We build floor-care robots for a large appliance maker, whose supply contract is reviewed every year. It wants a square-fronted robot vacuum and mop for homes, to work with a dock that it already makes.

1. Volume is 300,000 a year. Keep the number of different drive parts low, so that a second supplier can be approved between reviews.
2. The body is at most 400 mm long and 350 mm wide, bristles aside, and passes under furniture 105 mm above the floor. Mass is at most 5.5 kg.
3. It vacuums a strip at least 170 mm wide, sweeps right into a room corner on its right side, and reaches at least 7 kPa with the air flow blocked.
4. It mops at least 240 mm wide, scrubbing with at least 5 N in all. Over carpet the wet cloth stays at least 12 mm up.
5. It holds at least 350 ml of dust and 150 ml of water.
6. The supply is a 14.4 V battery. Rated power is 45 W, and run time 3.1 h at standard suction.
7. It travels at 0.3 m/s, crosses 20 mm thresholds, maps rooms, feels knocks, and stops at stairs.
8. The dock fixes these places at the rear, measured from the middle plane and the floor:
   - two charging contacts (20 V), 24 mm to each side, 70 mm up
   - two locating holes 23 x 14 mm, 25 mm to each side, 46 mm up
   - a 7 mm filling port in the middle, 46 mm up
   - a dust emptying port 21 x 26.4 mm, facing rearward, 115 mm to the left, 66.5 mm up.
9. Owners clean the bin, filter, brushes and cloths without tools.
10. Plastic that holds the battery is flame class V-0. Dust, hair and water leaks must not stop the electronics.
11. Our trade is plastics moulding and hand assembly. We have no metal casting, and the line has cross-recess drivers only.

**Design reasoning**

**What the floor asks for**

The robot weighs about 5 kg, so 49 N stands on the floor. The hardest cases are mopping, when the pads take load off the wheels, and a threshold, when the body is lifted and the wheels must still push. I also take the whole weight landing on one wheel, about 50 N, as the strength case.

**Fitting everything under 105 mm**

The wheels stand near the middle of the length, the roller ahead of them, the mops behind and one caster at the nose. The battery (68 x 148 x 20 mm) lies under the dust bin. From the floor up, the cover's skin starts at 13 mm, the battery fills 16 to 36, the bin stands from 42 to 85, and the lid ends at 94.5. The bumper's edge makes the height 95 mm.

A lidar turret gives a view all round. But its window is 13 mm high, and on this lid it would end at 107.5 mm before it had a roof. I put the lidar inside the front left corner, behind a slot. It sees 210 degrees, and the robot must turn to see behind itself.

**Reaching the corner**

With the front corner pushed into a room corner, the side brush's axis is √(45.5² + 36²) = 58 mm from that corner. Its bristles reach 73 mm. The left corner has no such brush.

**Wheels that drop without hitting their openings**

Each wheel hangs on a swinging gear case and drops 29.8 mm through 35 degrees. The opening in the cover leaves 4 mm ahead of and behind the 75 mm tyre. A pivot at axle height, 47 mm ahead, would carry the wheel about 11 mm forward in a 30 mm drop, into the edge. With the pivot 15.5 mm below the axle, the wheel strays only 2.5 mm.

A spring presses the tyre down with 10 N when the arm is up and 4.2 N at 22 mm of drop. While mopping, I estimate that the pads carry 8 N, the caster 10 N and the cassette 4 N, which leaves about 13 N for each wheel. A spring stronger than that would raise the body off the pads. So on level floor the arm stays on its upper stop. The price is weak grip when a wheel hangs.

**One gear train for five drives**

Wheels, pads and side brush share three spur stages of 12:48 teeth, 64:1 in all. A direct drive for each would need five larger, slower motors of three kinds. The roller reuses the pinion and first gear, which drive a 24-tooth gear through an idler, 8:1 in all.

- Each wheel gets 0.35 N m at 85 rpm, so two tyres can push with 2 x 0.35 / 0.0375 = 19 N where they grip, at 0.33 m/s. Wet pads drag with at most 8 x 0.8 = 6.4 N.
- A pad needs about 4 N x 0.8 x 0.046 m = 0.15 N m. It has 0.3 N m at 135 rpm.
- The roller's 0.07 N m gives 3.5 N at the vane tips, at 1,150 rpm.
- The side brush has 0.06 N m, or 0.8 N at the bristle tips.

The last stage is the weakest. At a wheel's peak of 0.9 N m the tooth force is 0.9 / 0.0192 = 47 N, and the root stress 47 / (4.6 x 0.8 x 0.3) = 43 MPa in the nylon pinion. That is close to what damp nylon bears, so the controller limits the current. Output gears are acetal and run in two 10 x 15 x 4 mm bearings. The motor pinions are brass, turned and hobbed.

**Mops that press, and then get out of the way**

One disc as wide as my two would be 265 mm long as well, and would run from the tail to 100 mm ahead of the axle, through battery and wheels. Two 132 mm pads fit behind the wheels. They leave a strip of about 1 mm between them on a straight pass.

An acetal yoke on two guide pins lifts both hexagon spindles by 15 mm. For mopping it sinks 2 mm further, and two springs press the pads down with 6 N in all. But a turning pad's 0.15 N m loads the hexagon's flanks with about 0.15 / 0.003 = 50 N, and some 10 N of friction can then hold the spindle against its 3 N spring. So each plate's rim hangs on three spring arms, which follow the floor by themselves. The lead screw drive is rated at 12 N. Its lead is 0.7 mm, so it holds its place without current.

**One air path from roller to grille**

The roller's cassette rides on the floor and follows it 2.3 mm down and 3.6 mm up. A rubber cuff bridges its moving chimney to the bin's well. Air then passes filter, fan and a foam-lined duct to the right grille.

The 58 mm impeller turns at 35,000 rpm, so its rim runs at 106 m/s. With a pressure factor of 0.6, 0.6 x 1.2 x 106² gives 8 kPa, an estimate. The fan's drive is rated at 0.012 N m, or 44 W at the shaft.

The dock empties the bin through flaps and a duct of its own. The smallest opening there, by area, is the 18 x 21 mm port at the duct's end.

**Moulding nearly everything**

At this volume the shells, ducts and cases are injection moulded, with walls of mostly 1.6 to 3 mm and drafts of mostly 0.6 to 1 degree. Chassis, bottom cover and upper shell are PC-ABS V0. Gear cases, wheel arms and hoods are glass-filled PBT, for stiffness at the bearings. The arms' pivot bores are drilled, because a drafted bore would let the wheel lean. Metal is stamped, headed, sawn, turned, bent or coiled; nothing is cast. Motors, pump, battery, lidar, cameras, sensors and bearings are bought.

**Cables, water and leaks**

The battery plugs blind into a socket on the chassis, and five cores run to the main board at the front. The leads to the rear run between the bin well and the wheel hoods. The leads to wheels and roller have slack for their travel, and the key board's lead has a loop so that it can be plugged in beside the open robot. Silicone tubes on barbs lead from the tank at the rear to the pump and a nozzle over each pad. A splash wall stands before the tank, and drains in the floor lead leaks onto the left pad.

**Assembly and service**

Gearboxes, wheel modules, cassette, fan and bin are built first. The cassette goes in from below, and drives, tank, ducts and boards from above. Then come the upper shell, bumper, battery and bottom cover. For the owner, magnets hold the lid, pads and side brush. The bin lifts out by its handle, the filter pulls out by a tab, and two latches free the roller.

**Check against the brief**

- Volume: to be tested. Over 4,000 h a year each large mould has 48 s a shot.
- Drive parts: kept to seven kinds of gear; the same three stages serve five of six gearboxes, though the pads need an output gear of their own and the six gearboxes' motors are of three kinds. Whether a second supplier can be approved between reviews isn't shown, and needs suppliers' dates.
- Size: met, at 356 mm over the pads, 318 and 95 mm, against 400, 350 and 105.
- Mass: not shown until it is weighed; 5.0 kg is an estimate, against 5.5.
- Vacuum width and corner: met, with 194 mm of vanes against 170, and 15 mm of reach to spare.
- Suction: to be tested; 8 kPa estimated.
- Mop width: met, at 265 mm against 240, apart from the middle strip.
- Mop force: 6 N from the springs, against 5; to be tested with the pads turning. With both spindles held, a dip of 0.2 mm takes 2 x 2.5 x 0.2 = 1 N, so the spring arms may have to be softer.
- Cloth over carpet: missed. Its 9.3 mm fingers hang straight when lifted, down to 15 + 6.1 - 9.3 = 11.8 mm, against 12. They must be shorter, as the raised yoke is only 0.5 mm under the upper shell.
- Dust and water: met, at about 400 and 175 ml by inside size, against 350 and 150.
- Power: met by a limit in the controller. The fan's motor alone is rated at 55 W, so the controller measures the battery's current and holds the whole robot to 45 W, or 3.1 A at 14.4 V, by slowing the fan and, if need be, the pads. Without these two, the drives take 2 A at their rated loads, and pump and electronics about 0.8 A, so the limit can be held. It costs air flow and, while mopping, the pads' speed, since at such loads only 0.3 A is left for fan and pads together, and the pads alone would take 1 A. The 7 kPa must be measured under that limit.
- Run time: missed at rated loads, where drives, pump and electronics take 2.8 x 14.4 = 40 W even without fan and pads. The battery's 92 Wh over 3.1 h allows a mean of 30 W. The mean on real floors must be measured, and a larger battery fitted if it is higher.
- Speed: met, at 0.33 m/s against 0.3.
- Threshold: missed. The drop suffices, but a hanging wheel has little grip, and the caster's 12 mm radius can't climb 20 mm, so the sloped nose must ride up first. The caster's sloped fork then ends 8.5 mm up, and to roll over the rest takes about 3.3 x 10 = 33 N, against the wheels' 19 N. The caster needs a larger roller behind a lower ramp, and the wheels a softer spring that loses less force as they drop; both take room, and have to be tried on a 20 mm bar.
- Mapping and knocks: provided by lidar, cameras and a bumper with 4 mm of travel; to be tested.
- Stairs: to be tested. The front cliff sensors look 30 mm ahead of the trailing caster's contact, about 0.09 s at full speed. Just after backing, the caster points ahead and leaves only 10 mm, so the robot must start slowly. At a cliff signal the controller brakes the wheel motors by shorting them, because motors that are only switched off would let the robot roll on. The stop must still be proved on a wet floor, within those 30 mm at full speed and within the 10 mm at the slow start. If it fails, the robot must creep over floor that it hasn't mapped and near stairs that it has, which costs time.
- Dock places: met, with contacts 24 mm out and 70 up, holes 25 out and 46 up, filling port 46 up, and emptying port 115 left and 66.5 up.
- Cleaning without tools: met, by handle, tab, latches and magnets.
- V-0 round the battery: met by chassis and bottom cover, and by the battery's socket and silicone foam pad, which are ordered in V-0 grades. The pad is squeezed by 0.6 of its 2 mm, and how hard it then presses on the pack is still to be checked.
- Dust and leaks: to be tested.
- No casting, cross-recess screws: met.

**Thresholds, cloth lift, run time, suction, stair edges and the battery's foam**

The model that follows doesn't have the larger caster roller, the lower ramp, the softer wheel springs and the shorter cloth fingers yet. The threshold, the cloth's lift, the run time and the test of 7 kPa at 45 W hold up its release because the brief asks for them, the proof of the stop at stairs and the check of the foam on the pack because people could be hurt.

design.py (build123d, millimetres) builds the pieces and their assembly, and ends with product, the parts list, where each made piece names the folder of its shop programs. Its other words: bodies: what moves as one, the first standing still; joins: how the copies of a body hold; joints: a tree, each at 0 in the pose drawn; stops: copies that meet at the end of a range; couples: gears, screws, belts and cables; followers: pushed along until they touch; rolls: how it runs on the floor; springs: their two ends; cables: drawn only; order: each copy with the way it comes from, and how far; show: about six seconds of the product at work; along: threaded on before the wire is fixed; bends: pressed aside as the other moves; limbs: a latch, tab or flap that bends as part of its piece; yearly: how many are made in a year; spec: the ratings, loads, sizes and flows of such a product; drives: what moves each axis. Part 1 of 5:

FILE: design.py
"""X forward from the wheel axle, y to its left, z up."""
import math
from functools import cache

from build123d import *


# ---------------------------------------------------------------- sizes
WALL, THIN = 2.5, 2  # shells; modules
DRAFT, STEEP = 1, 0.6  # usual draft; on tall walls and seats
LEAN = math.tan(math.radians(STEEP))
SIDES = (1, -1)  # left, right
PILOT, CLEAR, BOSS = 2.4, 3.2, 6.4  # for ST2.9 screws in plastic
SMALL_PILOT, SMALL_CLEAR, SMALL_BOSS = 1.8, 2.5, 5.2  # for ST2.2
HEX = 6  # across the flats of axles and spindles

# Outline
NOSE, TAIL, HEIGHT = 192, -163, 95
BUMPER_Y, NOSE_R, BUMPER_END, BUMPER_Z, BUMPER_TRAVEL = 159, 58, 77, 24, 4
BODY_Y, FLANK_R, FLANK_X, BODY_END = 157, 96, -63, 67
TAIL_R = ((FLANK_X - TAIL) ** 2 + (BODY_Y - FLANK_R) ** 2 - FLANK_R**2) / (2 * (FLANK_X - TAIL - FLANK_R))
FLANK_ARC = 90 - math.degrees(math.asin((BODY_Y - FLANK_R) / (TAIL_R - FLANK_R)))
COVER_Z, COVER_RIM = 13, 23.6
SKIRT_Z, WALL_TOP = 26.3, 90
UNDER, FLOOR = 29, 32  # the chassis floor
CEILING, DECK = 86, 89.5
LID_TOP, LID_T, LID_BEVEL = 94.5, 3, 13

# Underside
COVER_SCREWS = [(x, s * y) for x, y in ((152, 87.7), (32.5, 89.5), (23, 149), (-82, 144)) for s in SIDES] + [(-52.5, 0)]
STRIP_SCREWS = [(x, s * y) for x, y in ((184, 37.5), (184, 102.5), (143, 150.5), (96, 150.7)) for s in SIDES]
STRIP_NOTCHES = {"front": (-107.5, -53.5, -42.5, -32.5, 32.5, 42.5, 61.5, 107.5), "left": (148, 123.5, 101, 91), "right": (148, 138, 101, 91), "corner": (35, 61)}  # y, x, x, degrees
CLIFFS = [(x, s * y, s * turn) for x, y, turn in ((172, 45, 90), (46, 148.5, 0), (-61, 148.5, 0)) for s in SIDES]
CLIFF_L, CLIFF_W, CLIFF_PEGS = 29, 7.2, 18
SENSOR_SOCKET, SENSOR_SLOT, CLIFF_SOCKET = (5.8, 3.4, 4.3), (7.4, 5), 3.2  # each sensor has a keyed socket, which is plugged through a slot in the floor
CARPET = (151, -35.5)
CASTER_X, CASTER_TRAIL, CASTER_R = 151.5, 10, 12
STRIP_Z, STRIP_TOP, TONGUE_X = 26.7, 28.7, 160
BUMPER_SPRING_Y, BUMPER_SPRING_Z, BUMPER_SPRING_L, BUMPER_PEG_X = 72, 25.3, 22, 168
BUMPER_SWITCH, TRIM_GATE_X = (150, 100), NOSE - 14
# Its two round pegs rest in the points of V windows: a knock on a flank slides it 2.7 aside and 3.3 back, onto the switches
BUMPER_PEG, BUMPER_SWAY, BUMPER_RAMP = 5, 2.7, 3.3
PEG = 2.02  # cliff sensors and switches are pressed onto pegs, and the next cover keeps them there
SWITCH_PEGS, SWITCH_T = 6.5, 5.8  # a 13 x 6 microswitch

# Flanks, front and rear
GRILLE_X, GRILLE_TOP, GRILLE_PITCH, GRILLE_SLOTS = (-75, -32), 82, 4, 10
WALL_SENSOR_X, WALL_SENSOR_Z, WALL_SENSOR_L, WALL_SENSOR_H = (4.5, 117), 61, 28, 13
SPEAKER = (-50, 67)
FRONT_PANE_Y, FRONT_PANE_Z = 56, (36, 74)
LIDAR_AT, LIDAR_Z, LIDAR_EARS, LIDAR_EAR_Z = (158, 125), 52.5, [(160, 96), (129, 127)], 39
BEZEL_Y, BEZEL_X, BEZEL_Z = 59, 94, (39, 72)
REAR_PANE_Y, REAR_PANE_Z, CONTACT_Y, CONTACT_Z, FILL_Z = 44, (60, 87), 24, 70, 46

# Top
KEY_X, KEY_ARM, KEY_DISC, KEY_BOARD_Z = 124, 33.5, 76, 81.6
KEY_SCREWS = [(24 * math.cos(math.radians(a)), 24 * math.sin(math.radians(a))) for a in (0, 120, 240)]
MAGNETS, STUD_Z = [(KEY_X, 54), (KEY_X, -54), (-85, 0)], 85.5
MAGNET_D, MAGNET_Z = 10, (80.6, 84.6)
DECK_SCREW, DECK_SEAT = (-4, 108), 85.2
POWER_Y, POWER_TRAVEL, RESET_Y, PORT_CAP = -87, 4, -112, (89, -93)
WELL_X, WELL_Y, WELL_Z = (-22, 66), 81, 42
WELL_FOOT, WELL_MOUTH = (2.4, 4), 1.2  # ramps that press the gaskets back as the shell and the bin go in
LID_NOTCH = (44, 9.5, 88.2)  # for the finger that lifts the lid: half width, reach, floor
INLET_Y, INLET_Z = (-50, 22), (50, 62)
OUTLET_Y, OUTLET_Z = (-40, 30), (63.5, 77.5)
BIN_TOP, HANDLE_X, HANDLE_Z = 83, 28, 87.8
BIN_GATE = (36, 0)
FILTER_Y, FILTER_Z, FILTER_L, FILTER_H = -17, 62.5, 100.4, 25
DOOR_X, DOOR_T, DOOR_Y, DOOR_Z, DOOR_PORT = -16.55, 2.8, (-79.5, 39.6), (42.8, 82.6), (107, 31)
DOOR_HINGE, KNUCKLE_Z, DOOR_SWING = (-18.9, 42.5), (43, 49.5, 75.5, BIN_TOP), 110
CATCH_X, CATCH_Y, CATCH_H = -2, -76.6, 14
BIN_MAGNET = (-60, 76.5)  # y, z: a Hall switch on the main board finds it
DUCT_FROM, DUCT_Z, DUCT_HEADING, DUCT_L, DUCT_SKEW = (-14, 63.7), 67.5, 158, 130.6, 13  # its end lies square to the side wall
DUCT_EARS, DUCT_MOUTH = (44, 108), 4
PORT_Z, EMPTYING_PORT, DUCT_BORE = 63, (21.6, 34.5), (22.6, 26)

# Spur train of the wheels, pads and side brush: three stages of 12 : 48
PINION, GEAR, SHIFT, BACKLASH = 12, 48, 0.3, 0.06
MODULES = (0.5, 0.7, 0.8)
STAGE = GEAR / PINION
SECOND_X = MODULES[2] * (PINION + GEAR) / 2
FIRST_X = SECOND_X + MODULES[1] * (PINION + GEAR) / 2
MOTOR_X = FIRST_X + MODULES[0] * (PINION + GEAR) / 2
TIER_A, TIER_B, CASE_H = (2.3, 6.9), (7.3, 11.6), 12
CASE_R, CASE_END_R = 22.9, 15.9
CASE_EARS = [(x, s * y) for x, y in ((-4, 24.3), (52, 18.6)) for s in SIDES]
CASE_LUGS = [(30, 24), (66, -20)]
BEARING_Z = (-2.2, 11.8)  # 6700 bearings, 10 x 15 x 4
GEAR_PIN_Z, GEAR_PIN_L, GEAR_WEB = 0.8, 14, (6, 7.5)  # the pins stand in blind holes; the axles are screwed to the output gear's web
PIN_BOSS, PIN_BOSS_Z = 4.8, 4.4  # each pin is pressed 3.6 deep into a boss, on which its gear rides
MOTOR_D, MOTOR_L, ROLLER_MOTOR_L, MOTOR_HOLES = 27.7, 32.6, 37.8, 16  # 365 and 385 cans
ENCODER_D = 18
UPRIGHT_Z = 49  # motor face of the pad and side brush gearboxes

# Wheels
WHEEL_R, TYRE_Y, TYRE_W, RIM_R, TREADS, TYRE_POCKETS = 37.5, 116, 22, 30.5, 18, 45
ARM_Y, ARM_RISE, DROP = 115, 20, 35
PIVOT = (47, 22)  # x and z of the wheel arms' and the cassette's pins
PIVOT_BORE = 5.1  # drilled, since a drafted bore would let the wheel lean
HORN, HOOK, SPRING_Y, SPRING_POST = (47.5, 24), (-38.5, 62), 108, 6.1
HORN_TOP, HOOK_TOP = ARM_Y - SPRING_Y + 4.8, SPRING_Y + 4.8
CHEEK_POSTS, CHEEK_Y, CHEEK_T = [(57.5, 26.2), (60, 33)], ARM_Y + 0.2, 1.5  # a steel cheek holds the pivot pin's outer end
FINGER, FINGER_D = (72.5, 0), 5  # on the gear lid, for the drop switch
HOOD_X, HOOD_Y, HOOD_TOP = (-46, 75.5), (92.8, 95, 144), 83.3
HOOD_SLOT = (42, 60, 72.5, 79.5)  # passes the plug of its cables
HOOD_EARS, HOOD_EAR_Y, HOOD_EAR_Z = (-30, 15, 60), 88.5, 40
AXLE_L = 24

# Roller and side brush
ROLLER_X, ROLLER_R, ROLLER_Y, ROLLER_L, VANES, VANE_TWIST = 99, 20, -14, 200, 6, 50
BAY_X, BAY_Y, ROOF_Y, ROOF_Z = (73, 123), (-127, 114), (-88, 50), 46.7
FLOAT = (-2.5, 4)  # degrees: the cassette rides on the floor by its weight, and follows it 2.3 mm down and 3.6 mm up
GUARD_Y, GUARD_X, GUARD_TOP, MOUTH_X = (-125, 96.5), (56, 124.6), 14, (83.4, 117.5)
WIRE_Y, GUARD_HOOKS = (ROLLER_Y - 34.5, ROLLER_Y + 34.5), (ROLLER_Y - 41, ROLLER_Y + 28)
LATCH_X, LATCH_SPREAD, LATCH_TRAVEL, LATCH_FITTING = (61.5, 74), 65, 4, 5.4  # a latch goes into the loose guard beyond its travel
KEEPER_Z, KEEPER_L = (8.3, 12.7, 13.8), 11.7  # a keeper is then welded over its spring, and ends its travel
ROLLER_CASE_Y, IDLER, ROLLER_GEAR, ROLLER_FIRST = 97, 30, 24, 28
ROLLER_MOTOR = ROLLER_FIRST + MOTOR_X - FIRST_X
DRIVE_SQUARE, DRIVE_Z, DRIVE_CROWN = 5.4, (13, 18, 23), 0.35  # the roller's square lies 11 deep in its gear, and is crowned so that it tilts out
ROLLER_CASE_SCREWS, ROLLER_LID_SCREWS = [(-1, -17), (9, 11.3)], [(-6, -30), (-4, 17), (55.2, 0)]
SIDE_BRUSH, SIDE_REACH, SIDE_TURN, TUFT_OFFSET = (146.5, -123), 73, 30, 6.5

# Pads
PAD_X, PAD_Y, PAD_R, PAD_LIFT, PLATE_Z = -98, 66.5, 66, 15, 8.5
PAD_HEADING, SPINDLE_Z, SPINDLE_HEX, YOKE_Z = 80, 7.8, 55, 65
PAD_PRESS = 2  # for mopping the yoke sinks so far, and its springs press the pads on the floor with 6 N
LIFT_X, LIFT_MOTOR_Z, LIFT_POSTS, GUIDE_Y, FLAG_Y, LIFT_LEAD = -114, 59, 12, 32, -21, 0.7
LIFT_MOTOR_L, SUMP, SUMP_Z = 30, (13.5, 15), (26.8, 28.4, 35)  # the motor's encoder hangs in a cup, whose rim keeps water out
NOZZLE, NIPPLE_L, SPIGOT, SPIGOT_BORE = (-67.5, 57), 5, 3, 1.5  # barbed nipples for silicone tube 2.5 x 4
# The plate's rim hangs on three spring arms, 2.5 N/mm in all, which follow the floor while torque holds the spindle in its gear
FLEX_R, FLEX_ARC, FLEX_T, PLATE_RIBS = (22, 25, 30, 33.5), 100, 1.6, 12

# Inner layout
BATTERY_X, BATTERY_Y, BATTERY_Z = (-21, 47), 74, (16, 36)
BATTERY_PAD, BATTERY_PAD_TOP = (20, 40, 2), 37.4
BATTERY_PLUG, PLUG_NOSE, PLUG_Z = (1, -79.5), (16, 4.2), (22, 28, 34)  # as the pack goes up, its plug finds a socket that is screwed to the floor
PLUG_EARS = [(BATTERY_PLUG[0] + s * 14, -80) for s in SIDES]
FAN, IMPELLER_R, BLADES, SCROLL_Z, SCROLL_TOP, FAN_MOUTH = (-66.5, -2.5), 29, 11, 49, 61, 40.5
FAN_MOUNTS, FAN_SCREWS = [(20, 41), (-32, 27), (-30, -29)], [(-2, 36.6), (-34.4, 0), (6, -34.4)]
SNOUT_X, SNOUT_END, IMPELLER_Z, EYE = (9, 38.5), -58, SCROLL_Z + 4.1, 24.4
FAN_VENTS = [(14 * math.cos(math.radians(a)), 14 * math.sin(math.radians(a))) for a in range(45, 360, 90)]  # the impeller draws cooling air through the motor
EXHAUST = [(-26.2, -62.5), (-73, -62.5), (-73, -136), (-77, -141), (-77, -146), (-47.3, -146), (-47.3, -84), (-26.2, -68)]  # from the fan to the right grille
EXHAUST_Z, EXHAUST_WALL, EXHAUST_POSTS, EXHAUST_SCREWS = (49.4, 79.4), 1.6, [(-64, -78), (-57, -112)], [(-70.1, -65.4), (-50.2, -88), (-50.2, -139)]
COLLAR_AT, COLLAR, COLLAR_Y = (-53.5, 63), (44, 38), (-144.4, -146.6, -149.6)  # x, z; its opening; back, floor, rim
TANK_X, TANK_Y, TANK_TOP, TANK_EAR = -126.6, 80, 83.3, (-138, 85)
TANK_OUTLET, TANK_VENT, TANK_RELIEF, TANK_INLET_X = (39.5, 36.6), (-140, 0), (-140, 50), TAIL + 4.5  # y, z; x, y; x, y
LEVEL_SENSOR, DRAINS = (-74.4, 58), [(-118, 46), (-60, 48)]  # y, z; leaks and the relief valve drip onto the left pad
PUMP, PUMP_EARS, PUMP_Z = (-44, 64), [(-56, 75), (-32, 54)], 41
CAMERA_EAR, CAMERA_Z = (172, 39), 42
VISION_POSTS, VISION_Z = [(135, 36), (160, 36), (135, -32)], 50
BOARD_X, BOARD_Y, BOARD_Z, BOARD_T = (72, 130), (-136, 50), 71, 1.6
SHIELD_Z, SHIELD_T = 65.5, 1.5
BOARD_POSTS = [(80, 42), (108, 42), (108, -20), (80, -68), (108, -76), (86, -131.5)]
SOCKETS = {  # on the main board: x, y, turn
    **{name: (77, y, 90) for name, y in (("left wheel", 28.5), ("left pad", 16), ("pump", 8.5), ("left sensors", -0.5), ("lift", -12.5), ("right pad", -23), ("fan", -36.5), ("charge", -50.5))},
    "battery": (101, -85, 270), "right wheel": (81, -109, 90), "right sensors": (89, -109, 90), "rear sensors": (89, -121, 90), "speaker": (98, -129, 0),
    "roller": (94, 45.5, 0), "vision": (121, 41, 0), "front sensors": (121, -41, 0), "side brush": (125.5, -68, 90),
}
TOWERS, TOWER_TOP = [(113, -139), (88, 132.5), (140, 56), (-128, -112), (-56, 134)], 76
WALL_SCREWS = [(x, s * y) for x, y in ((5, 149.5), (-122, 127)) for s in SIDES]


# ---------------------------------------------------------------- sketches and features
SIDE, FRONT = Plane.XZ, Plane.YZ  # sketches in (x, z), depth toward -y; in (y, z), depth toward +x


def polar(r, angle, about=(0, 0)):
    return about[0] + r * math.cos(math.radians(angle)), about[1] + r * math.sin(math.radians(angle))


def turn(point, angle, about=(0, 0)):
    return polar(math.dist(point, about), angle + math.degrees(math.atan2(point[1] - about[1], point[0] - about[0])), about)


def flat(edges):
    face = Face(Wire(edges))
    return face if face.normal_at().Z > 0 else -face


def outline(*corners):
    """A sketch through corners (x, y), or (x, y, radius)."""
    points, runs = [Vector(c[0], c[1]) for c in corners], []
    for k, here in enumerate(points):
        a, b = (points[k - 1] - here).normalized(), (points[(k + 1) % len(points)] - here).normalized()
        r, half = corners[k][2] if len(corners[k]) > 2 else 0, math.radians(a.get_angle(b)) / 2
        runs.append([here + a * (r / math.tan(half)), here + (a + b).normalized() * (r / math.sin(half) - r), here + b * (r / math.tan(half))] if r else [here])
    edges = []
    for run, following in zip(runs, runs[1:] + runs[:1]):
        if len(run) > 1:
            edges.append(Edge.make_three_point_arc(*run))
        if (following[0] - run[-1]).length > 1e-6:
            edges.append(Edge.make_line(run[-1], following[0]))
    return flat(edges)


def rect(x0, x1, y0, y1, r=0):
    return outline((x0, y0, r), (x1, y0, r), (x1, y1, r), (x0, y1, r))


def oblong(length, width, r=0, at=(0, 0)):
    return rect(at[0] - length / 2, at[0] + length / 2, at[1] - width / 2, at[1] + width / 2, r)


def disc(d, at=(0, 0)):
    return Pos(*at) * Face(Wire.make_circle(d / 2))


def discs(d, places):
    return [disc(d, at) for at in places]


def square(flats):
    """With its corners on the axes."""
    return Rot(0, 0, 45) * oblong(flats, flats)


def hexagon(flats):
    return outline(*[polar(flats / math.sqrt(3), a) for a in range(0, 360, 60)])


def link(a, ra, b, rb):
    """Two circles and their tangents."""
    way, side = math.degrees(math.atan2(b[1] - a[1], b[0] - a[0])), math.degrees(math.acos((ra - rb) / math.dist(a, b)))
    p = [polar(ra, way + side, a), polar(ra, way + 180, a), polar(ra, way - side, a), polar(rb, way - side, b), polar(rb, way, b), polar(rb, way + side, b)]
    return flat([Edge.make_three_point_arc(*p[:3]), Edge.make_line(p[2], p[3]), Edge.make_three_point_arc(*p[3:]), Edge.make_line(p[5], p[0])])


def merged(first, *others, less=()):
    shape = first.fuse(*others) if others else first
    shape = Compound(list(shape.faces())).cut(*less) if less else shape
    return max(Compound(list(shape.faces())).clean().faces(), key=lambda face: face.area)


def star(arm, width, r):
    """The three-armed outline of the key, one arm pointing rearward."""
    corners = []
    for a in (60, 180, 300):
        corners += [(*polar(width / math.sqrt(3), a - 60), r), (*turn((arm + width / 2, -width / 2), a), width / 2), (*turn((arm + width / 2, width / 2), a), width / 2)]
    return outline(*corners)


def teeth(module, count, shift, phase=0.0):
    """An involute gear, 20 degrees, with a tooth on +x at phase 0."""
    pressure, pitch = math.radians(20), module * count / 2
    base, tip, root = pitch * math.cos(pressure), pitch + module * (1 + shift), pitch - module * (1.25 - shift)
    involute = lambda a: math.tan(a) - a
    half = lambda r: math.degrees((math.pi / 2 + 2 * shift * math.tan(pressure) - BACKLASH / module) / count + involute(pressure) - involute(math.acos(min(base / r, 1))))
    start, edges = max(base, root), []
    radii = (start, 0.55 * start + 0.45 * tip, tip)
    for k in range(count):
        a = (k + phase) * 360 / count
        rise, fall = [polar(r, a - half(r)) for r in radii], [polar(r, a + half(r)) for r in radii[::-1]]
        edges += [Edge.make_three_point_arc(*rise), Edge.make_line(rise[-1], fall[0]), Edge.make_three_point_arc(*fall)]
        gap = [fall[-1], polar(root, a + half(start)), polar(root, a + 360 / count - half(start)), polar(start, a + 360 / count - half(start))]
        edges += [Edge.make_line(p, q) for p, q in zip(gap, gap[1:]) if math.dist(p, q) > 1e-6]
    return flat(edges)


def prism(sketch, start, end, draft=DRAFT, on=Plane.XY):
    """The sketch at its true size at start, narrowing by the draft toward end. Walls up to 3 high go without."""
    solid = Solid.extrude(Pos(0, 0, start) * sketch, (0, 0, end - start))
    if draft and abs(end - start) > 3:
        walls = [face for face in solid.faces() if abs(face.normal_at().Z) < 0.01]
        solid = solid.draft(walls, Plane((0, 0, start), z_dir=(0, 0, math.copysign(1, end - start))), draft)
    return on.location * solid


def pad(sketches, start, end, draft=DRAFT, on=Plane.XY, mode=Mode.ADD):
    add([prism(sketch, start, end, draft, on) for sketch in (sketches if isinstance(sketches, list) else [sketches])], mode=mode)


def pocket(sketches, mouth, bottom, draft=DRAFT, on=Plane.XY):
    pad(sketches, mouth, bottom, draft, on, Mode.SUBTRACT)


def holes(d, places, mouth, bottom, on=Plane.XY):
    pocket(discs(d, places), mouth, bottom, 0, on)


def pilots(d, places, mouth, bottom):
    """Cored holes for thread-forming screws."""
    pocket(discs(d, places), mouth, bottom, STEEP)


def seat(shape, size, start, land, mouth, places=((0, 0),)):
    """A bore that fits from start to land, and opens by the draft from there to its mouth."""
    pocket([Pos(*at) * shape(size) for at in places], start, land, 0)
    pocket([Pos(*at) * shape(size + 2 * LEAN * abs(mouth - land)) for at in places], mouth, land, STEEP)


def turned(*corners):
    """A section in (r, z), revolved about z."""
    return Solid.revolve(SIDE * outline(*corners), 360, Axis.Z)


def ring(bore, outside, z0, z1):
    return turned((bore / 2, z0), (outside / 2, z0), (outside / 2, z1), (bore / 2, z1))


def lead_in(d, z, way, size=0.4):
    """Chamfers the mouth of a bore of diameter d at z, which runs on in the way of z (1 or -1)."""
    add(turned((0, z), (d / 2 + size, z), (d / 2 - 0.1, z + way * (size + 0.1)), (0, z + way * (size + 0.1))), mode=Mode.SUBTRACT)


def band(section, start, heading, steps):
    """A section in (inset, z), swept anticlockwise along the outline: steps are lengths, or (radius, angle)."""
    face, parts = outline(*[(-c[0], *c[1:]) for c in section]), []
    for step in steps:
        placed = Plane((*start, 0), x_dir=(*polar(1, heading - 90), 0), z_dir=(*polar(1, heading + 180), 0)) * face
        if isinstance(step, tuple):
            centre = polar(step[0], heading + 90, start)
            parts.append(Solid.revolve(placed, step[1], Axis((*centre, 0), (0, 0, 1))))
            start, heading = turn(start, step[1], centre), heading + step[1]
        else:
            parts.append(Solid.extrude(placed, (*polar(step, heading), 0)))
            start = polar(step, heading, start)
    return parts[0].fuse(*parts[1:]) if len(parts) > 1 else parts[0]


def nose_band(section, end=BUMPER_END):
    leg = NOSE - NOSE_R - end
    return band(section, (end, -BUMPER_Y), 0, [leg, (NOSE_R, 90), 2 * (BUMPER_Y - NOSE_R), (NOSE_R, 90), leg])


def tail_band(section, end=BODY_END):
    leg = end - FLANK_X
    return band(section, (end, BODY_Y), 180, [leg, (FLANK_R, FLANK_ARC), (TAIL_R, 180 - 2 * FLANK_ARC), (FLANK_R, FLANK_ARC), leg])


def nose_plan(x, y, r, end):
    return outline((end, -y), (x, -y, r), (x, y, r), (end, y))


def tail_plan(inset, end):
    centre, r = (FLANK_X, BODY_Y - FLANK_R), FLANK_R - inset
    left = [(end, BODY_Y - inset), *[polar(r, 90 + FLANK_ARC * k / 2, centre) for k in range(3)]]
    right = [(x, -y) for x, y in left]
    return flat([Edge.make_line(*left[:2]), Edge.make_three_point_arc(*left[1:]), Edge.make_three_point_arc(left[3], (TAIL + inset, 0), right[3]),
                 Edge.make_three_point_arc(*right[:0:-1]), Edge.make_line(right[1], right[0]), Edge.make_line(right[0], left[0])])


def both(sketch):
    """A sketch and its twin across the middle plane."""
    return [sketch, Rot(180, 0, 0) * -sketch]


def twins(point):
    return [(point[0], s * point[1]) for s in SIDES]


def mirrored(solid, plane):
    with BuildPart() as twin:
        add(solid.mirror(plane))
    return twin.part


def spot(place, x, y, z=0):
    return tuple(round(v, 3) for v in (place * Pos(x, y, z)).position)


# ---------------------------------------------------------------- where the modules lie
FLIP = Rot(180, 0, 0)
ARMS = [Plane((0, s * ARM_Y, WHEEL_R), x_dir=(math.cos(math.radians(ARM_RISE)), 0, math.sin(math.radians(ARM_RISE))), z_dir=(0, -s, 0)).location for s in SIDES]
UPRIGHTS = [Pos(PAD_X, s * PAD_Y, UPRIGHT_Z) * Rot(0, 0, s * PAD_HEADING) * FLIP for s in SIDES] + [Pos(*SIDE_BRUSH, UPRIGHT_Z) * Rot(0, 0, 90) * FLIP]
GEARBOXES = ARMS + UPRIGHTS
ROLLER_BOX = Plane((ROLLER_X, ROLLER_CASE_Y, ROLLER_R), x_dir=(0, 0, 1), z_dir=(0, 1, 0)).location
DUCT = Pos(*DUCT_FROM, DUCT_Z) * Rot(0, 0, DUCT_HEADING)
DUCT_FACE = Plane(DUCT.position, x_dir=(*polar(1, DUCT_HEADING + 90), 0), z_dir=(*polar(1, DUCT_HEADING), 0))
ARM_PIVOT = turn((PIVOT[0], PIVOT[1] - WHEEL_R), -ARM_RISE)
CASE_SLANT = math.degrees(math.asin((CASE_R - CASE_END_R) / MOTOR_X))
LUG_POSTS = [spot(place, x, y)[:2] for place in UPRIGHTS for x, y in CASE_LUGS]
DUCT_POSTS = [spot(DUCT, x, 17.5)[:2] for x in DUCT_EARS]
FAN_POSTS = [(FAN[0] + x, FAN[1] + y) for x, y in FAN_MOUNTS]


def on_arm(point, drop=0):
    """x and z of a point of the left wheel arm's sketch, with the wheel dropped by that angle."""
    x, z = turn(point, ARM_RISE)
    return turn((x, z + WHEEL_R), drop, PIVOT)


# ---------------------------------------------------------------- chassis and shells
def posts(*rows):
    """Screw posts on the chassis, each row (places, top, foot); tall ones are cored from below."""
    spots = [(at, top, foot, 2 * math.tan(math.radians(DRAFT)) * (top - foot)) for places, top, foot in rows for at in places]
    add([prism(disc(BOSS + flare, at), foot, top) for at, top, foot, flare in spots])
    add([prism(disc(PILOT, at), top, max(top - 9, foot - 1), STEEP) for at, top, foot, _ in spots], mode=Mode.SUBTRACT)
    add([prism(disc(3.2 + flare, at), foot - (FLOOR - UNDER), top - 10.6) for at, top, foot, flare in spots if top - foot > 11], mode=Mode.SUBTRACT)


def bay_room(grow=0.0, y=(ROOF_Y[0] - 3, ROOF_Y[1] + 3), lean=5):
    """The room under the chassis's bridge over the brush cassette."""
    (x0, x1), top = BAY_X, ROOF_Z + grow
    section = outline((x0 - grow, UNDER), (x0 + 0.3 - grow, top, 1 + grow), (113 + 0.4 * grow, top), (x1 - 0.2 + grow, 36 + 0.4 * grow), (x1 + grow, UNDER))
    return prism(section, -200, 200, 0, SIDE) & prism(rect(60, 140, *y), UNDER, top + 1, lean)


def cassette_pin_holes():
    pin = turned((0, 77.4), (1.4875, 77.4), (1.4875, 81.3), (1.9, 81.7), (1.9, 260), (0, 260))
    return [Pos(PIVOT[0], 0, PIVOT[1]) * Rot(-s * 90, 0, 0) * pin for s in SIDES]


def battery_room():
    return prism(rect(BATTERY_X[0] - 0.8, BATTERY_X[1] + 0.8, -BATTERY_Y - 0.8, BATTERY_Y + 0.8, 1.5), 18, BATTERY_Z[1] + 0.5)


def make_chassis():
    (bx0, bx1), lip = BATTERY_X, BATTERY_Z[1] + 0.5
    with BuildPart() as chassis:
        pad(merged(tail_plan(3.8, 63), nose_plan(177, 147.5, 44, 60)), UNDER, FLOOR)
        # Battery pocket, open below
        pad(rect(bx0 - 3, bx1 + 3, -BATTERY_Y - 3, BATTERY_Y + 3, 3), FLOOR, lip + WALL)
        pad(rect(bx0 - 3, bx1 + 3, -BATTERY_Y - 3, BATTERY_Y + 3, 3), UNDER, 18)
        add(battery_room(), mode=Mode.SUBTRACT)
        pocket(oblong(BATTERY_PAD[0] + 1, BATTERY_PAD[1] + 1, 2, (sum(BATTERY_X) / 2, 0)), lip, BATTERY_PAD_TOP)
        for mouth in (lip + WALL, 18):  # the way of its plug
            pocket(oblong(20.8, 14, 1, (BATTERY_PLUG[0], BATTERY_PLUG[1] + 2.4)), mouth, UNDER)
        # Brush bay with its bridge, and the wheel openings
        add(bay_room(WALL, ROOF_Y, DRAFT))
        add(bay_room(), mode=Mode.SUBTRACT)
        pocket([rect(*BAY_X, *BAY_Y), *both(merged(rect(-42, 58, HOOD_Y[0] - 0.2, 141, 2), rect(40, 64.4, HOOD_Y[0] - 0.2, 121, 1)))], UNDER, FLOOR)
        pocket(rect(68, 101, INLET_Y[0] - 8, INLET_Y[1] + 8, 2), ROOF_Z + WALL, 42.5)
        # Walls behind the bumper, and ribs
        pad([rect(78, 102, -144.2, -141.2), rect(77, 100, 140.4, 143.4), rect(173.9, 176.9, -86, -53), rect(173.9, 176.9, 53, 72)], FLOOR, CEILING - 0.1, STEEP)
        pad([rect(-38, 70, 80.5, 82.5), rect(-38, -18, -82.5, -80.5), rect(20, 70, -82.5, -80.5), rect(54, 56, -80.5, 80.5), rect(-28, -26, -80.5, 80.5), rect(136, 175, 64, 66)], FLOOR, 37)
        pad([*both(rect(-27, 28, 90.2, 92.2)), rect(126, 128, -97, -62), merged(rect(126, 128, 30, 117), rect(66, 128, 115, 117))], UNDER, 17.5, STEEP)  # walls of the wheel wells and the bay
        pad([merged(rect(-46, BATTERY_X[0] - 2, -1, 1), rect(-40, -38, -24, 24), rect(-31, -29, -34, 34)), *both(rect(-14, -12, BATTERY_Y + 2, 91)), *both(rect(14, 16, BATTERY_Y + 2, 91)),
             merged(rect(127, 166, 31, 33), rect(146, 148, 32, 64), rect(163, 165, 32, 62), rect(147, 166, 55, 57)), merged(rect(132, 165, -58, -56), rect(138, 140, -57, -30), rect(163, 165, -57, -28))], UNDER, 21, STEEP)
        pad([rect(TANK_X + 0.8, TANK_X + 3.6, *y) for y in ((-61, TANK_OUTLET[0] - 4.5), (TANK_OUTLET[0] + 4.5, 61))], FLOOR, TANK_TOP, STEEP)  # splash wall
        pad(discs(BOSS, PLUG_EARS), UNDER, 23)
        pilots(PILOT, PLUG_EARS, FLOOR, 23.9)
        # Skirts round the pads, under which the bottom cover ends
        skirt = merged(disc(143.2), less=[disc(139), outline((0, 0), polar(200, 58), (-200, 200), (-200, -200), polar(200, -58))])
        pad([Pos(PAD_X, s * PAD_Y) * skirt for s in SIDES], UNDER, COVER_RIM + 0.2)
        # Posts of the modules
        rows = [(LUG_POSTS, UPRIGHT_Z - THIN), (FAN_POSTS, SCROLL_Z - 2), ([(x, s * HOOD_EAR_Y) for x in HOOD_EARS for s in SIDES], HOOD_EAR_Z), (PUMP_EARS, PUMP_Z), (LIDAR_EARS, LIDAR_EAR_Z),
                (twins(CAMERA_EAR), CAMERA_Z), (VISION_POSTS, VISION_Z), (twins((LIFT_X, LIFT_POSTS)), LIFT_MOTOR_Z), (twins(TANK_EAR), TANK_TOP - WALL), (DUCT_POSTS, DUCT_Z - WALL), (EXHAUST_POSTS, EXHAUST_Z[0]), (BOARD_POSTS[-1:], SHIELD_Z)]
        posts(*[(places, top, FLOOR) for places, top in rows], (BOARD_POSTS[:-1], SHIELD_Z, ROOF_Z + WALL))
        pad(discs(11.4, TOWERS), FLOOR, TOWER_TOP)
        pocket(discs(7.8, TOWERS), UNDER, TOWER_TOP - WALL)
        holes(CLEAR, TOWERS, TOWER_TOP, TOWER_TOP - WALL)
        holes(CLEAR, WALL_SCREWS, UNDER, FLOOR)
        # Pad drives: guide pins, seal seats, water nozzles
        guides, nozzles = [(LIFT_X, s * GUIDE_Y) for s in SIDES], [(NOZZLE[0], s * NOZZLE[1]) for s in SIDES]
        pad(discs(8.4, guides), FLOOR, 43)
        seat(disc, 3.96, 33, 38, 43, guides)
        holes(SPIGOT - 0.05, nozzles, FLOOR, UNDER)
        pad(discs(19, twins((PAD_X, PAD_Y))), UNDER, UNDER - 1.2)
        holes(12.5, twins((PAD_X, PAD_Y)), UNDER, UNDER - 1.2)
        holes(15.75, twins((PAD_X, PAD_Y)), UNDER, FLOOR)
        with Locations(*twins((PAD_X, PAD_Y))):
            lead_in(15.75, FLOOR, -1, 0.6)
        pad(discs(1.9, [(LIFT_X + s * 4, FLAG_Y) for s in SIDES]), FLOOR, FLOOR + 2.5)
        holes(12, [SIDE_BRUSH], UNDER, FLOOR)
        for start, end in ((FLOOR, SUMP_Z[2]), (UNDER, SUMP_Z[0])):
            pad(oblong(SUMP[0] + 3.2, SUMP[1] + 3.2, 3, (LIFT_X, 0)), start, end)
        pocket(oblong(*SUMP, 1.5, (LIFT_X, 0)), SUMP_Z[2], SUMP_Z[1])
        pocket([*discs(4, DRAINS), disc(11, TANK_RELIEF)], UNDER, FLOOR)
        # Caster: a socket for the fork's boss and a seat for its bush
        with Locations((CASTER_X, 0)):
            add(turned((0, FLOOR), (8, FLOOR), (7.9, 36), (6.3, 36), (6.15, 44), (0, 44)))
            add(turned((0, UNDER), (5.7, UNDER), (5.6, 33.6), (4.4, 33.6), (4.03, 34), (3.98, 37), (3.98, 42), (2.3, 42), (2.3, 44), (0, 44)), mode=Mode.SUBTRACT)
        # Underside: bosses of the bottom cover, sensor seats, bumper spring channels, cassette lugs
        add([prism(disc(6.1, at), UNDER, cover_seat(*at) + THIN) for at in COVER_SCREWS])
        pad(discs(BOSS, [at for at in COVER_SCREWS if cover_seat(*at) + 11 > UNDER]), FLOOR, FLOOR + 3.6)
        add([prism(disc(PILOT, at), cover_seat(*at) + THIN, cover_seat(*at) + 11, STEEP) for at in COVER_SCREWS], mode=Mode.SUBTRACT)
        pegs = [polar(s * CLIFF_PEGS / 2, a, (x, y)) for x, y, a in CLIFFS for s in SIDES]
        pad(discs(PEG, pegs), UNDER, UNDER - 3)
        pad(discs(PEG, [(BUMPER_SWITCH[0], s * BUMPER_SWITCH[1] + k * SWITCH_PEGS / 2) for s in SIDES for k in SIDES]), UNDER, UNDER - 5, 0)
        pocket([Pos(x, y) * Rot(0, 0, a) * oblong(*SENSOR_SLOT, 0.6, (CLIFF_SOCKET, 0)) for x, y, a in CLIFFS], UNDER, FLOOR)
        pocket(both(oblong(7, 14.4, 0.6, (141, BUMPER_SWITCH[1]))), UNDER, FLOOR)  # the switches pass through on their leads
        pad(disc(16.4, CARPET), UNDER, 21)
        holes(12.5, [CARPET], 21, 24)
        pocket(disc(10, CARPET), 24, UNDER)
        pocket(oblong(*SENSOR_SLOT, 0.6, CARPET), UNDER, FLOOR)
        butt = TONGUE_X - BUMPER_SPRING_L
        channel = merged(oblong(19.5, 10.4, 1, (butt + 7.75, BUMPER_SPRING_Y)), less=[oblong(30, 6.8, 0, (butt + 14.95, BUMPER_SPRING_Y))])
        pad(both(channel), UNDER, 22, STEEP)
        sway = outline((0, 0), (-BUMPER_RAMP, BUMPER_SWAY), (-BUMPER_TRAVEL, 1.8), (-BUMPER_TRAVEL, -1.8), (-BUMPER_RAMP, -BUMPER_SWAY))
        pocket(both(Pos(BUMPER_PEG_X, BUMPER_SPRING_Y) * flat(sway.outer_wire().offset_2d(BUMPER_PEG / 2 + 0.02).edges())), UNDER, FLOOR)
        pocket([oblong(13, 12, 2.5, (x - BUMPER_TRAVEL / 2, y)) for x, y in STRIP_SCREWS[4:]], UNDER, FLOOR)  # room for its flanks' bosses
        pad(both(rect(PIVOT[0] - 4.5, PIVOT[0] + 4.5, 76.4, 81.9, 1)), UNDER, 18, STEEP)
        pocket(both(rect(PIVOT[0] - 2.8, PIVOT[0] + 2.8, 77.2, 80.2, 0.5)), FLOOR, 25.2)
        add(cassette_pin_holes(), mode=Mode.SUBTRACT)
    return chassis.part


COVER_SKIN = [(37, COVER_Z), (29, 14.3), (9, 20.5), (0, 22)]  # inset from the bumper's outline, z
COVER_TIPS = [(-91.5, 6), (-64, 9)]  # of the wings, and between the pads: x, radius


def cover_seat(x, y):
    """Height of the face that a bottom cover screw bears on."""
    return 23.2 if abs(y) > 140 else 15.6


def cover_room(rise=0.0):
    """All that lies above the bottom cover's outer skin, raised by rise."""
    inner = COVER_SKIN[0][0]
    rim = nose_band([*[(i, z + rise) for i, z in COVER_SKIN], (0, 40), (inner, 40)], -120)
    return rim.fuse(prism(nose_plan(NOSE - inner, BUMPER_Y - inner, NOSE_R - inner, -120), COVER_Z + rise, 40, 0))


def cover_plan(inset):
    """The cover's outline: wings beside the wheels, and arcs round the pads."""
    wings = outline((-100, -154.2 + inset), (66 - inset, -154.2 + inset, 3), (71 - inset, -148.5 + inset), (71 - inset, 148.5 - inset), (66 - inset, 154.2 - inset, 3), (-100, 154.2 - inset))
    arcs = [disc(139 + 2 * inset, (PAD_X, s * PAD_Y)) for s in SIDES]
    ends = [rect(-130, COVER_TIPS[0][0] + inset, -170, 170), rect(-130, COVER_TIPS[1][0] + inset, -30, 30), *both(merged(rect(-130, FLANK_X, 60, 170), less=[tail_plan(2.8 + inset, 0)]))]
    plan = merged(wings, nose_plan(182.5 - inset, 148.5 - inset, 48 - inset, 60), less=arcs + ends)
    for x, r in COVER_TIPS:
        plan = plan.fillet_2d(r - inset, [corner for corner in plan.vertices() if abs(corner.X - x - inset) < 0.01])
    return plan


def cover_hollow():
    return prism(cover_plan(THIN), COVER_RIM, COVER_Z) & cover_room(2.9)


def make_bottom_cover():
    with BuildPart() as cover:
        add(prism(cover_plan(0), COVER_RIM, COVER_Z) & cover_room())
        add(cover_hollow(), mode=Mode.SUBTRACT)
        # The side brush's dish and the caster's collar
        add(prism(disc(50, SIDE_BRUSH), COVER_Z - 1, COVER_RIM, STEEP).cut(cover_room(1.2)), mode=Mode.SUBTRACT)
        pocket(disc(15.4, SIDE_BRUSH), COVER_Z, COVER_RIM, STEEP)
        add(prism(disc(52.6, (CASTER_X, 0)), COVER_Z, COVER_RIM, STEEP) & cover_room(1))
        pocket(disc(49.4, (CASTER_X, 0)), COVER_Z, COVER_RIM, STEEP)
        # Pads under the ears of the cliff sensors
        add([prism(Pos(x, y) * Rot(0, 0, a) * oblong(CLIFF_L + 5, 4), COVER_Z, COVER_RIM, STEEP) & cover_room(1) for x, y, a in CLIFFS])
        # Openings
        pocket(merged(rect(GUARD_X[0] - 1.2, GUARD_X[1] + 0.9, GUARD_Y[0] - 2, 114, 1), less=[disc(52.8, (CASTER_X, 0))]), COVER_Z - 1, COVER_RIM, STEEP)
        pocket(both(outline((-41.5, 140), (-41.5, 113.5), (-30, 113.5), (-30, 97.3), (31.5, 97.3), (31.5, 113.5), (41.5, 113.5), (41.5, 140))), COVER_Z - 1, COVER_RIM, STEEP)
        pocket([Pos(x, y) * Rot(0, 0, a) * oblong(CLIFF_L + 0.8, CLIFF_W + 0.8, 1.6) for x, y, a in CLIFFS], COVER_Z, COVER_RIM, STEEP)
        pocket(disc(13.2, CARPET), COVER_Z - 1, 20)
        # Label recess, the bevel behind the brush bay, and the groove that runs round the front left
        pocket(rect(-10.5, 30, -56.5, 56.5, 3), COVER_Z, COVER_Z + 0.4)
        pocket(outline((GUARD_X[0] - 6, COVER_Z), (GUARD_X[0], COVER_Z), (GUARD_X[0], COVER_Z + 1.5)), -114, 2 - GUARD_Y[0], 0, SIDE)
        pocket([rect(150.5, 153.5, -84, -43), merged(outline((153.5, 28), (153.5, 120.5, 19), (44, 120.5), (44, 117.5), (150.5, 117.5, 16), (150.5, 28)), less=[disc(9, COVER_SCREWS[0])])], COVER_Z, COVER_Z + 0.5)
        # Screw cups, and ribs that keep the battery and the bumper's springs and switches in
        inside = cover_room(1) & prism(cover_plan(0.6), COVER_Z, 30, 0)
        add([prism(disc(8.6, at), COVER_Z, cover_seat(*at) + THIN, STEEP) & inside for at in COVER_SCREWS])
        add([prism(disc(6.2, at), COVER_Z, cover_seat(*at)) for at in COVER_SCREWS], mode=Mode.SUBTRACT)
        holes(CLEAR, [c for c in COVER_SCREWS if abs(c[1]) < 140], 15.6, 17.6)
        holes(CLEAR, [c for c in COVER_SCREWS if abs(c[1]) > 140], 23.2, 25.2)
        pad([rect(-16, 42, y - 4, y + 4) for y in (-60, -20, 20, 60)], COVER_Z + 2, BATTERY_Z[0])
        pad(both(rect(139, 154, BUMPER_SPRING_Y - 0.8, BUMPER_SPRING_Y + 0.8)), COVER_Z + 2, 22)
        pad(both(oblong(2, 8, 0, (BUMPER_SWITCH[0] + 0.5, BUMPER_SWITCH[1]))), COVER_Z + 2, UNDER - SWITCH_T - 0.1)
    return cover.part


def wall_room():
    """The room inside the side wall."""
    def plan(inset):
        mouth = [(BODY_END - 0.6, BODY_Y - inset), (70.8, 151.3 - inset), (120, 151.3 - inset)]
        return merged(tail_plan(inset, BODY_END - 0.6), outline(*[(x, -y) for x, y in mouth], *mouth[::-1]))

    return prism(plan(2.8), WALL_TOP, FLOOR, STEEP).fuse(prism(plan(3), SKIRT_Z, FLOOR, 1.2))


def grille_slots(side):
    rows = [GRILLE_TOP - k * GRILLE_PITCH for k in range(GRILLE_SLOTS)]
    return [prism(rect(*GRILLE_X, z - 1.1, z + 1.1, 1), -side * (BODY_Y + 1), -side * 149, DRAFT, SIDE) for z in rows]


def wall_sensor_hole(x, outside):
    return prism(oblong(WALL_SENSOR_L, WALL_SENSOR_H, 3, (x, WALL_SENSOR_Z)), outside + 1, outside - 5, 0, SIDE)


def rear_holes():
    """Locating holes, filling port, the hole behind the contacts, and the emptying port."""
    sketches = [*[oblong(23, 14, 3, (s * 25, FILL_Z)) for s in SIDES], disc(7, (0, FILL_Z)), rect(-39, 39, REAR_PANE_Z[0] + 4, REAR_PANE_Z[1] - 4, 2)]
    port = prism(oblong(21, 26.4, 2, (115.1, DUCT_Z - 1)), -152, -127, DRAFT, FRONT)
    return [prism(sketch, TAIL - 1, TAIL + 7, DRAFT, FRONT) for sketch in sketches] + [prism(disc(12, (0, FILL_Z)), TAIL, TAIL + 1.9, on=FRONT), port]


def tail_skin(depth, half, z, r):
    """A patch of the rear face, depth thick."""
    return prism(rect(-half, half, *z, r), TAIL - 1, TAIL + 9, 0, FRONT).cut(prism(tail_plan(depth, 0), 0, HEIGHT, 0))


def lid_notch():
    half, reach, _ = LID_NOTCH
    return merged(rect(TAIL - 5, TAIL + reach + 5, -half, half), less=[tail_plan(reach, 0)])


def make_side_wall():
    with BuildPart() as wall:
        pad(tail_plan(0, BODY_END), SKIRT_Z, WALL_TOP, 0)
        pad(outline((BODY_END, -BODY_Y), (72.5, -149.8), (72.5, 149.8), (BODY_END, BODY_Y)), SKIRT_Z, WALL_TOP, 0)  # the ends turn in toward the bumper
        add(wall_room(), mode=Mode.SUBTRACT)
        # The flanks' scoop, which fades out toward the rear
        for s in SIDES:
            scoop = [Plane.YZ.offset(x) * outline((s * (BODY_Y + 2 - depth), 29), (s * (BODY_Y - depth), 35), (s * (BODY_Y - depth), 84), (s * (BODY_Y + 2 - depth), 87.5), (s * 165, 87.5), (s * 165, 29)) for x, depth in ((-28, -0.02), (74, 1.1))]
            loft(scoop, ruled=True, mode=Mode.SUBTRACT)
        # Grilles
        for s in SIDES:
            add(grille_slots(s), mode=Mode.SUBTRACT)
            rows = [GRILLE_TOP - k * GRILLE_PITCH for k in range(GRILLE_SLOTS + 2)]
            fade = prism(outline((-30, s * 156.3), (-70, s * 156.3), (-76, s * 154.9), (-92, s * 153), (-92, s * 160), (-30, s * 160)), 30, DECK, 0)
            add([prism(rect(-92, GRILLE_X[1] if k >= GRILLE_SLOTS else -72, z - 0.9, z + 0.9, 0.8), -s * 160, -s * 150, 0, SIDE) & fade for k, z in enumerate(rows)], mode=Mode.SUBTRACT)
        add(wall_sensor_hole(WALL_SENSOR_X[0], BODY_Y), mode=Mode.SUBTRACT)
        add([tail_skin(1.4, REAR_PANE_Y + 0.2, (REAR_PANE_Z[0] - 0.2, REAR_PANE_Z[1] + 0.2), 3), tail_skin(0.8, 40, (FILL_Z - 10, FILL_Z + 10), 4)], mode=Mode.SUBTRACT)
        add(rear_holes(), mode=Mode.SUBTRACT)
        pocket(lid_notch(), WALL_TOP, LID_NOTCH[2])
        # Screw bosses, tied to the wall
        for x, y in WALL_SCREWS:
            way = math.copysign(90, y) if x > FLANK_X else math.degrees(math.atan2(y - math.copysign(BODY_Y - FLANK_R, y), x - FLANK_X))
            pad(link((x, y), BOSS / 2, polar(2.8, way, (x, y)), BOSS / 2), FLOOR, FLOOR + 9)
        pilots(PILOT, WALL_SCREWS, FLOOR, FLOOR + 9)
    return wall.part


def make_rear_panel():
    with BuildPart() as panel:
        add(tail_skin(1.4, REAR_PANE_Y, REAR_PANE_Z, 2.8) & prism(tail_plan(0, 0), 0, HEIGHT, 0))
        for place in CONTACTS:
            pocket(oblong(26.4, 12.4, 1), 1, 0, on=Plane(place))
            pocket(oblong(2.3, 4.6, 0, (14.2, 0)), 1, -1.9, on=Plane(place))
    return panel.part

CONTACTS = [Pos(TAIL + TAIL_R, 0, CONTACT_Z) * Rot(0, 0, -s * math.degrees(CONTACT_Y / TAIL_R)) * Pos(0.35 - TAIL_R, 0, 0) * Plane((0, 0, 0), x_dir=(0, -s, 0), z_dir=(-1, 0, 0)).location for s in SIDES]
CONTACT_L, CONTACT_W, CONTACT_T, CONTACT_TAB, CONTACT_LEG, CONTACT_R = 26, 12, 0.5, 4, 4.5, 1.5


def make_charging_contact():
    end, t, r = CONTACT_L / 2, CONTACT_T, CONTACT_R
    leg = end + r + 0.1
    with BuildPart() as contact:
        pad(oblong(CONTACT_L, CONTACT_W, 1), 0, t)
        pad(outline((end - 1, 0), (leg, 0, r), (leg, -CONTACT_LEG), (leg + t, -CONTACT_LEG), (leg + t, t, r + t), (end - 1, t)), -CONTACT_TAB / 2, CONTACT_TAB / 2, 0, SIDE)  # solder tab
    return contact.part


def well_plan(inset=0.0, rear=0.0, slant=0.0):
    """The bin well's mouth, with the corner cut off at the emptying port."""
    x0, x1, y = WELL_X[0] + inset + rear, WELL_X[1] - inset, WELL_Y - inset
    p, slope = polar(-inset - slant, DUCT_HEADING, DUCT_FROM), math.tan(math.radians(DUCT_HEADING - 90))
    r = 1.5 + max(-inset, 0)
    return outline((x0, -y, r), (x1, -y, r), (x1, y, r), (p[0] + (y - p[1]) / slope, y, r), (x0, p[1] + (x0 - p[0]) * slope, r))


def emptying_port(size, z, middle, outside, inside):
    """An opening in the slanted corner, between two places along the duct and centred at a third; it is cored from the rear."""
    slope = Vector(1, 0, 0) / math.cos(math.radians(180 - DUCT_HEADING))
    section = DUCT_FACE.location * Pos(0, z - DUCT_Z, middle) * oblong(*size, 2)
    return Solid.extrude(Pos(slope * (middle - outside)) * section, slope * (outside - inside))


def bevelled(solid, across, up):
    """A solid with a chamfer round its lowest face."""
    floor = solid.faces().sort_by(Axis.Z)[0]
    return solid.chamfer(across, up, floor.edges(), floor)


def well_ports():
    """Suction inlet, fan outlet and emptying port."""
    return [prism(rect(*INLET_Y, *INLET_Z, 4), WELL_X[1] - 1.5, WELL_X[1] + 3, 0, FRONT), prism(rect(*OUTLET_Y, *OUTLET_Z, 3), WELL_X[0] + 1.5, WELL_X[0] - 3, 0, FRONT), emptying_port(EMPTYING_PORT, PORT_Z, 1, 2.9, -1.5)]


def make_upper_shell():
    cups = [(DECK_SCREW[0], s * DECK_SCREW[1]) for s in SIDES]
    with BuildPart() as shell:
        pad(merged(tail_plan(3.1, 64), nose_plan(183, 148, 49, 60)), CEILING, DECK)
        add(bevelled(prism(well_plan(-WALL), CEILING, WELL_Z - WALL, STEEP), *WELL_FOOT))
        add(bevelled(prism(well_plan(), DECK, WELL_Z, STEEP), 0.8, 0.8), mode=Mode.SUBTRACT)
        pocket(well_plan(-WELL_MOUTH), DECK, DECK - 3.8, 20)
        pocket(lid_notch(), DECK, LID_NOTCH[2])
        add(well_ports(), mode=Mode.SUBTRACT)
        holes(8, [BIN_GATE], WELL_Z, WELL_Z - 0.6)  # clears the gate mark under the bin
        pocket(both(oblong(9, 5, 1, (HANDLE_X, WELL_Y + 1))), DECK, DECK - 1.2)
        pocket(oblong(10, 6, 2, (TRIM_GATE_X - BUMPER_TRAVEL / 2, 0)), DECK, DECK - 0.6)  # clears the gate mark under the bumper's trim
        # Seat of the key disc
        with Locations((KEY_X, 0)):
            add(ring(KEY_DISC - 8, KEY_DISC + 4, CEILING - 1, CEILING))
            add(turned((0, 84), (KEY_DISC / 2 - 3, 84), (KEY_DISC / 2 - 3, DECK - 1.5), (KEY_DISC / 2 + 0.3, DECK - 1.5), (KEY_DISC / 2 + 0.3, DECK), (0, DECK)), mode=Mode.SUBTRACT)
        # Funnels for the lid's studs, with a magnet under each
        with Locations(*MAGNETS):
            add(turned((0, MAGNET_Z[0]), (6.9, MAGNET_Z[0]), (7, MAGNET_Z[1]), (8.6, CEILING), (0, CEILING)))
            add([turned((0, STUD_Z), (4, STUD_Z), (6.5, DECK), (0, DECK)), ring(19, 21, DECK - 0.5, DECK)], mode=Mode.SUBTRACT)
        holes(MAGNET_D + 0.15, MAGNETS, *MAGNET_Z)
        # Power switch, reset button, service port
        pad(link((KEY_X, POWER_Y + 7.5), 10, (KEY_X, RESET_Y), 10), CEILING, CEILING - 0.5)
        pocket(link((KEY_X, POWER_Y + 7.5), 8, (KEY_X, RESET_Y), 8), DECK, DECK - 1.2)
        pocket(rect(KEY_X - 3.6, KEY_X + 3.6, POWER_Y - 4 - POWER_TRAVEL, POWER_Y + 4, 0.5), DECK - 1.2, CEILING - 1)
        with Locations((KEY_X, RESET_Y)):
            add(turned((0, 85), (2.1, 85), (2.1, 86.8), (5, DECK - 1.2), (0, DECK - 1.2)), mode=Mode.SUBTRACT)
        pocket(oblong(15.4, 24.4, 7.7, PORT_CAP), DECK, DECK - 1.2)
        pocket(oblong(11, 20, 5.5, PORT_CAP), DECK - 1.2, CEILING)
        # Screw cups over the wheel hoods, bosses over the towers, ribs
        pad(discs(11.6, cups), CEILING, HOOD_TOP - 0.3)
        pocket(discs(8, cups), DECK, DECK_SEAT, STEEP)
        holes(CLEAR, cups, DECK_SEAT, HOOD_TOP - 0.3)
        pad(discs(6.8, TOWERS), CEILING, TOWER_TOP)
        pilots(PILOT, TOWERS, TOWER_TOP, CEILING)
        pad([*both(rect(-26, 62, 146, 148)), rect(168, 170, -100, 85), *both(rect(-60, -58, 45, 80)), rect(-104, -102, -28, 28), rect(-46, -44, -70, 55), rect(-72, -70, -70, 70),
             merged(tail_plan(4, 0), less=[tail_plan(6, 10), rect(-82, 10, -200, 200), rect(-200, 10, 93, 200)])], CEILING, CEILING - 3)
    return shell.part


def lid_room(drop):
    """All that lies under the lid's top face, lowered by drop."""
    top = LID_TOP - drop
    edge = tail_band([(LID_BEVEL, top), (6, top - 0.8 + drop / 5), (-2, top - 3 + drop / 2), (-2, 80), (LID_BEVEL, 80)], 200)
    return edge.fuse(prism(tail_plan(LID_BEVEL, 200), 80, top, 0))


def make_lid():
    plan = merged(tail_plan(0.5, 67), outline((60, -156.5), (67, -156.5), (74, -142.5), (175.5, -142.5, 40), (175.5, 142.5, 40), (74, 142.5), (67, 156.5), (60, 156.5)))
    with BuildPart() as lid:
        add(prism(plan, 85, HEIGHT, 0) & lid_room(0))
        add(lid_room(LID_T), mode=Mode.SUBTRACT)
        pocket(Pos(KEY_X, 0) * star(KEY_ARM + 0.5, 14, 7), LID_TOP, LID_TOP - LID_T)
        pad(discs(BOSS, MAGNETS), LID_TOP - LID_T, STUD_Z + 2.5)
        holes(3.05, MAGNETS, STUD_Z + 2.5, LID_TOP - 1.6)
    return lid.part


STUD = [(0, 0), (3, 0), (3.3, 0.3), (3.3, 2.2), (3, 2.5), (1.5, 2.5), (1.5, 6.7), (1.2, 7), (0, 7)]


def make_lid_stud():
    with BuildPart() as stud:
        add(turned(*STUD))
    return stud.part


MICROPHONE_R = 29
MICROPHONES = [polar(MICROPHONE_R, a) for a in (60, 180, 300)]


def make_key_disc():
    with BuildPart() as plate:
        pad(disc(KEY_DISC), DECK - 1.5, DECK)
        pad(star(KEY_ARM - 1.2, 10.6, 7), DECK, LID_TOP - 1.5)
        pocket(star(KEY_ARM - 1.2, 7.4, 8), DECK - 1.5, LID_TOP - 1.5)
        pad(discs(SMALL_BOSS, KEY_SCREWS), DECK - 1.5, KEY_BOARD_Z + BOARD_T)
        holes(SMALL_PILOT, KEY_SCREWS, KEY_BOARD_Z + BOARD_T, DECK - 0.9)
    return plate.part


def make_key():
    with BuildPart() as key:
        pad(star(KEY_ARM - 0.5, 11, 7), 0, 1.5)
        chamfer(key.edges().group_by(Axis.Z)[-1], 0.4)
        holes(1.2, MICROPHONES, 0, 1.5)
    return key.part


def make_power_slider():
    with BuildPart() as slider:
        pad(oblong(15, 30, 7.5), 0, 1.8)
        pad(oblong(14, 2, 0.9), 1.8, 2.9)
        pad(oblong(6.6, 7.6, 0.6), 0, -6.9)  # socket for the switch's lever
        pocket(oblong(2.92, 3.92), -6.9, -3.95)
        pocket(oblong(2.6, 3.6), -3.95, -0.4, STEEP)
    return slider.part


def make_port_cap():
    with BuildPart() as cap:
        pad(oblong(15, 24, 7.5), -1.2, 0)
        pad(oblong(11.3, 20.3, 5.65), -1.2, -4)
        pocket(oblong(8, 17, 4), -4, -1.2)
    return cap.part


def make_screw_plug():
    with BuildPart() as plug:
        add(turned((0, 0), (4.15, 0), (4.15, -1.5), (3.7, -1.8), (0, -1.8)))
    return plug.part


# ---------------------------------------------------------------- bumper
BUMPER_FACE, TRIM_Z = 2, DECK + 0.3
BUMPER_INSIDE = [(4.5, BUMPER_Z), (5.2, STRIP_TOP), (4.55, TRIM_Z), (3, TRIM_Z), (2.9, HEIGHT)]  # inset, z


def nose_skin(depth):
    """All that lies ahead of the bumper's face, and depth into it."""
    return nose_band([(-3, 32), (BUMPER_FACE + depth, 32), (BUMPER_FACE + depth, 88), (-3, 88)])


def bezel_patch(grow, z):
    """The corner that the lidar looks through, grown by grow along the face."""
    return prism(rect(BEZEL_X - grow, NOSE + 5, BEZEL_Y - grow, BUMPER_Y + 5), *z, 0)


def bumper_holes():
    camera = prism(rect(-37, 37, 42, 69, 3), NOSE, NOSE - 6, 0, FRONT)
    slot = bezel_patch(-5, (LIDAR_Z - 5.5, LIDAR_Z + 5.5)) & nose_skin(4)
    return [camera, slot, wall_sensor_hole(WALL_SENSOR_X[1], BUMPER_Y - BUMPER_FACE)]


def make_bumper():
    with BuildPart() as bumper:
        face = [(0, HEIGHT), (0, 93), (BUMPER_FACE, 91, 3), (BUMPER_FACE, 30, 3), (0, 27.5), (0, BUMPER_Z)]
        add(nose_band([*face, *BUMPER_INSIDE]))
        pocket(both(outline((BUMPER_END - 1, 154), (BUMPER_END + 1.8, BUMPER_Y + 1), (BUMPER_END - 1, BUMPER_Y + 1))), 0, 100, 0)
        add(prism(rect(-FRONT_PANE_Y - 0.2, FRONT_PANE_Y + 0.2, FRONT_PANE_Z[0] - 0.2, FRONT_PANE_Z[1] + 0.2, 3), NOSE - BUMPER_FACE, NOSE - BUMPER_FACE - 1.1, on=FRONT), mode=Mode.SUBTRACT)
        add(bezel_patch(0.2, (BEZEL_Z[0] - 0.2, BEZEL_Z[1] + 0.2)) & nose_skin(1.1), mode=Mode.SUBTRACT)
        add(bumper_holes(), mode=Mode.SUBTRACT)
        for x, y in STRIP_SCREWS:
            way = 0 if x > 180 else math.copysign(85, y)
            pad(link((x, y), SMALL_BOSS / 2, polar(2.6 if x > 180 else 3.2, way, (x, y)), SMALL_BOSS / 2), STRIP_TOP, STRIP_TOP + 5.5)
        holes(SMALL_PILOT, STRIP_SCREWS, STRIP_TOP, STRIP_TOP + 5.5)
    return bumper.part
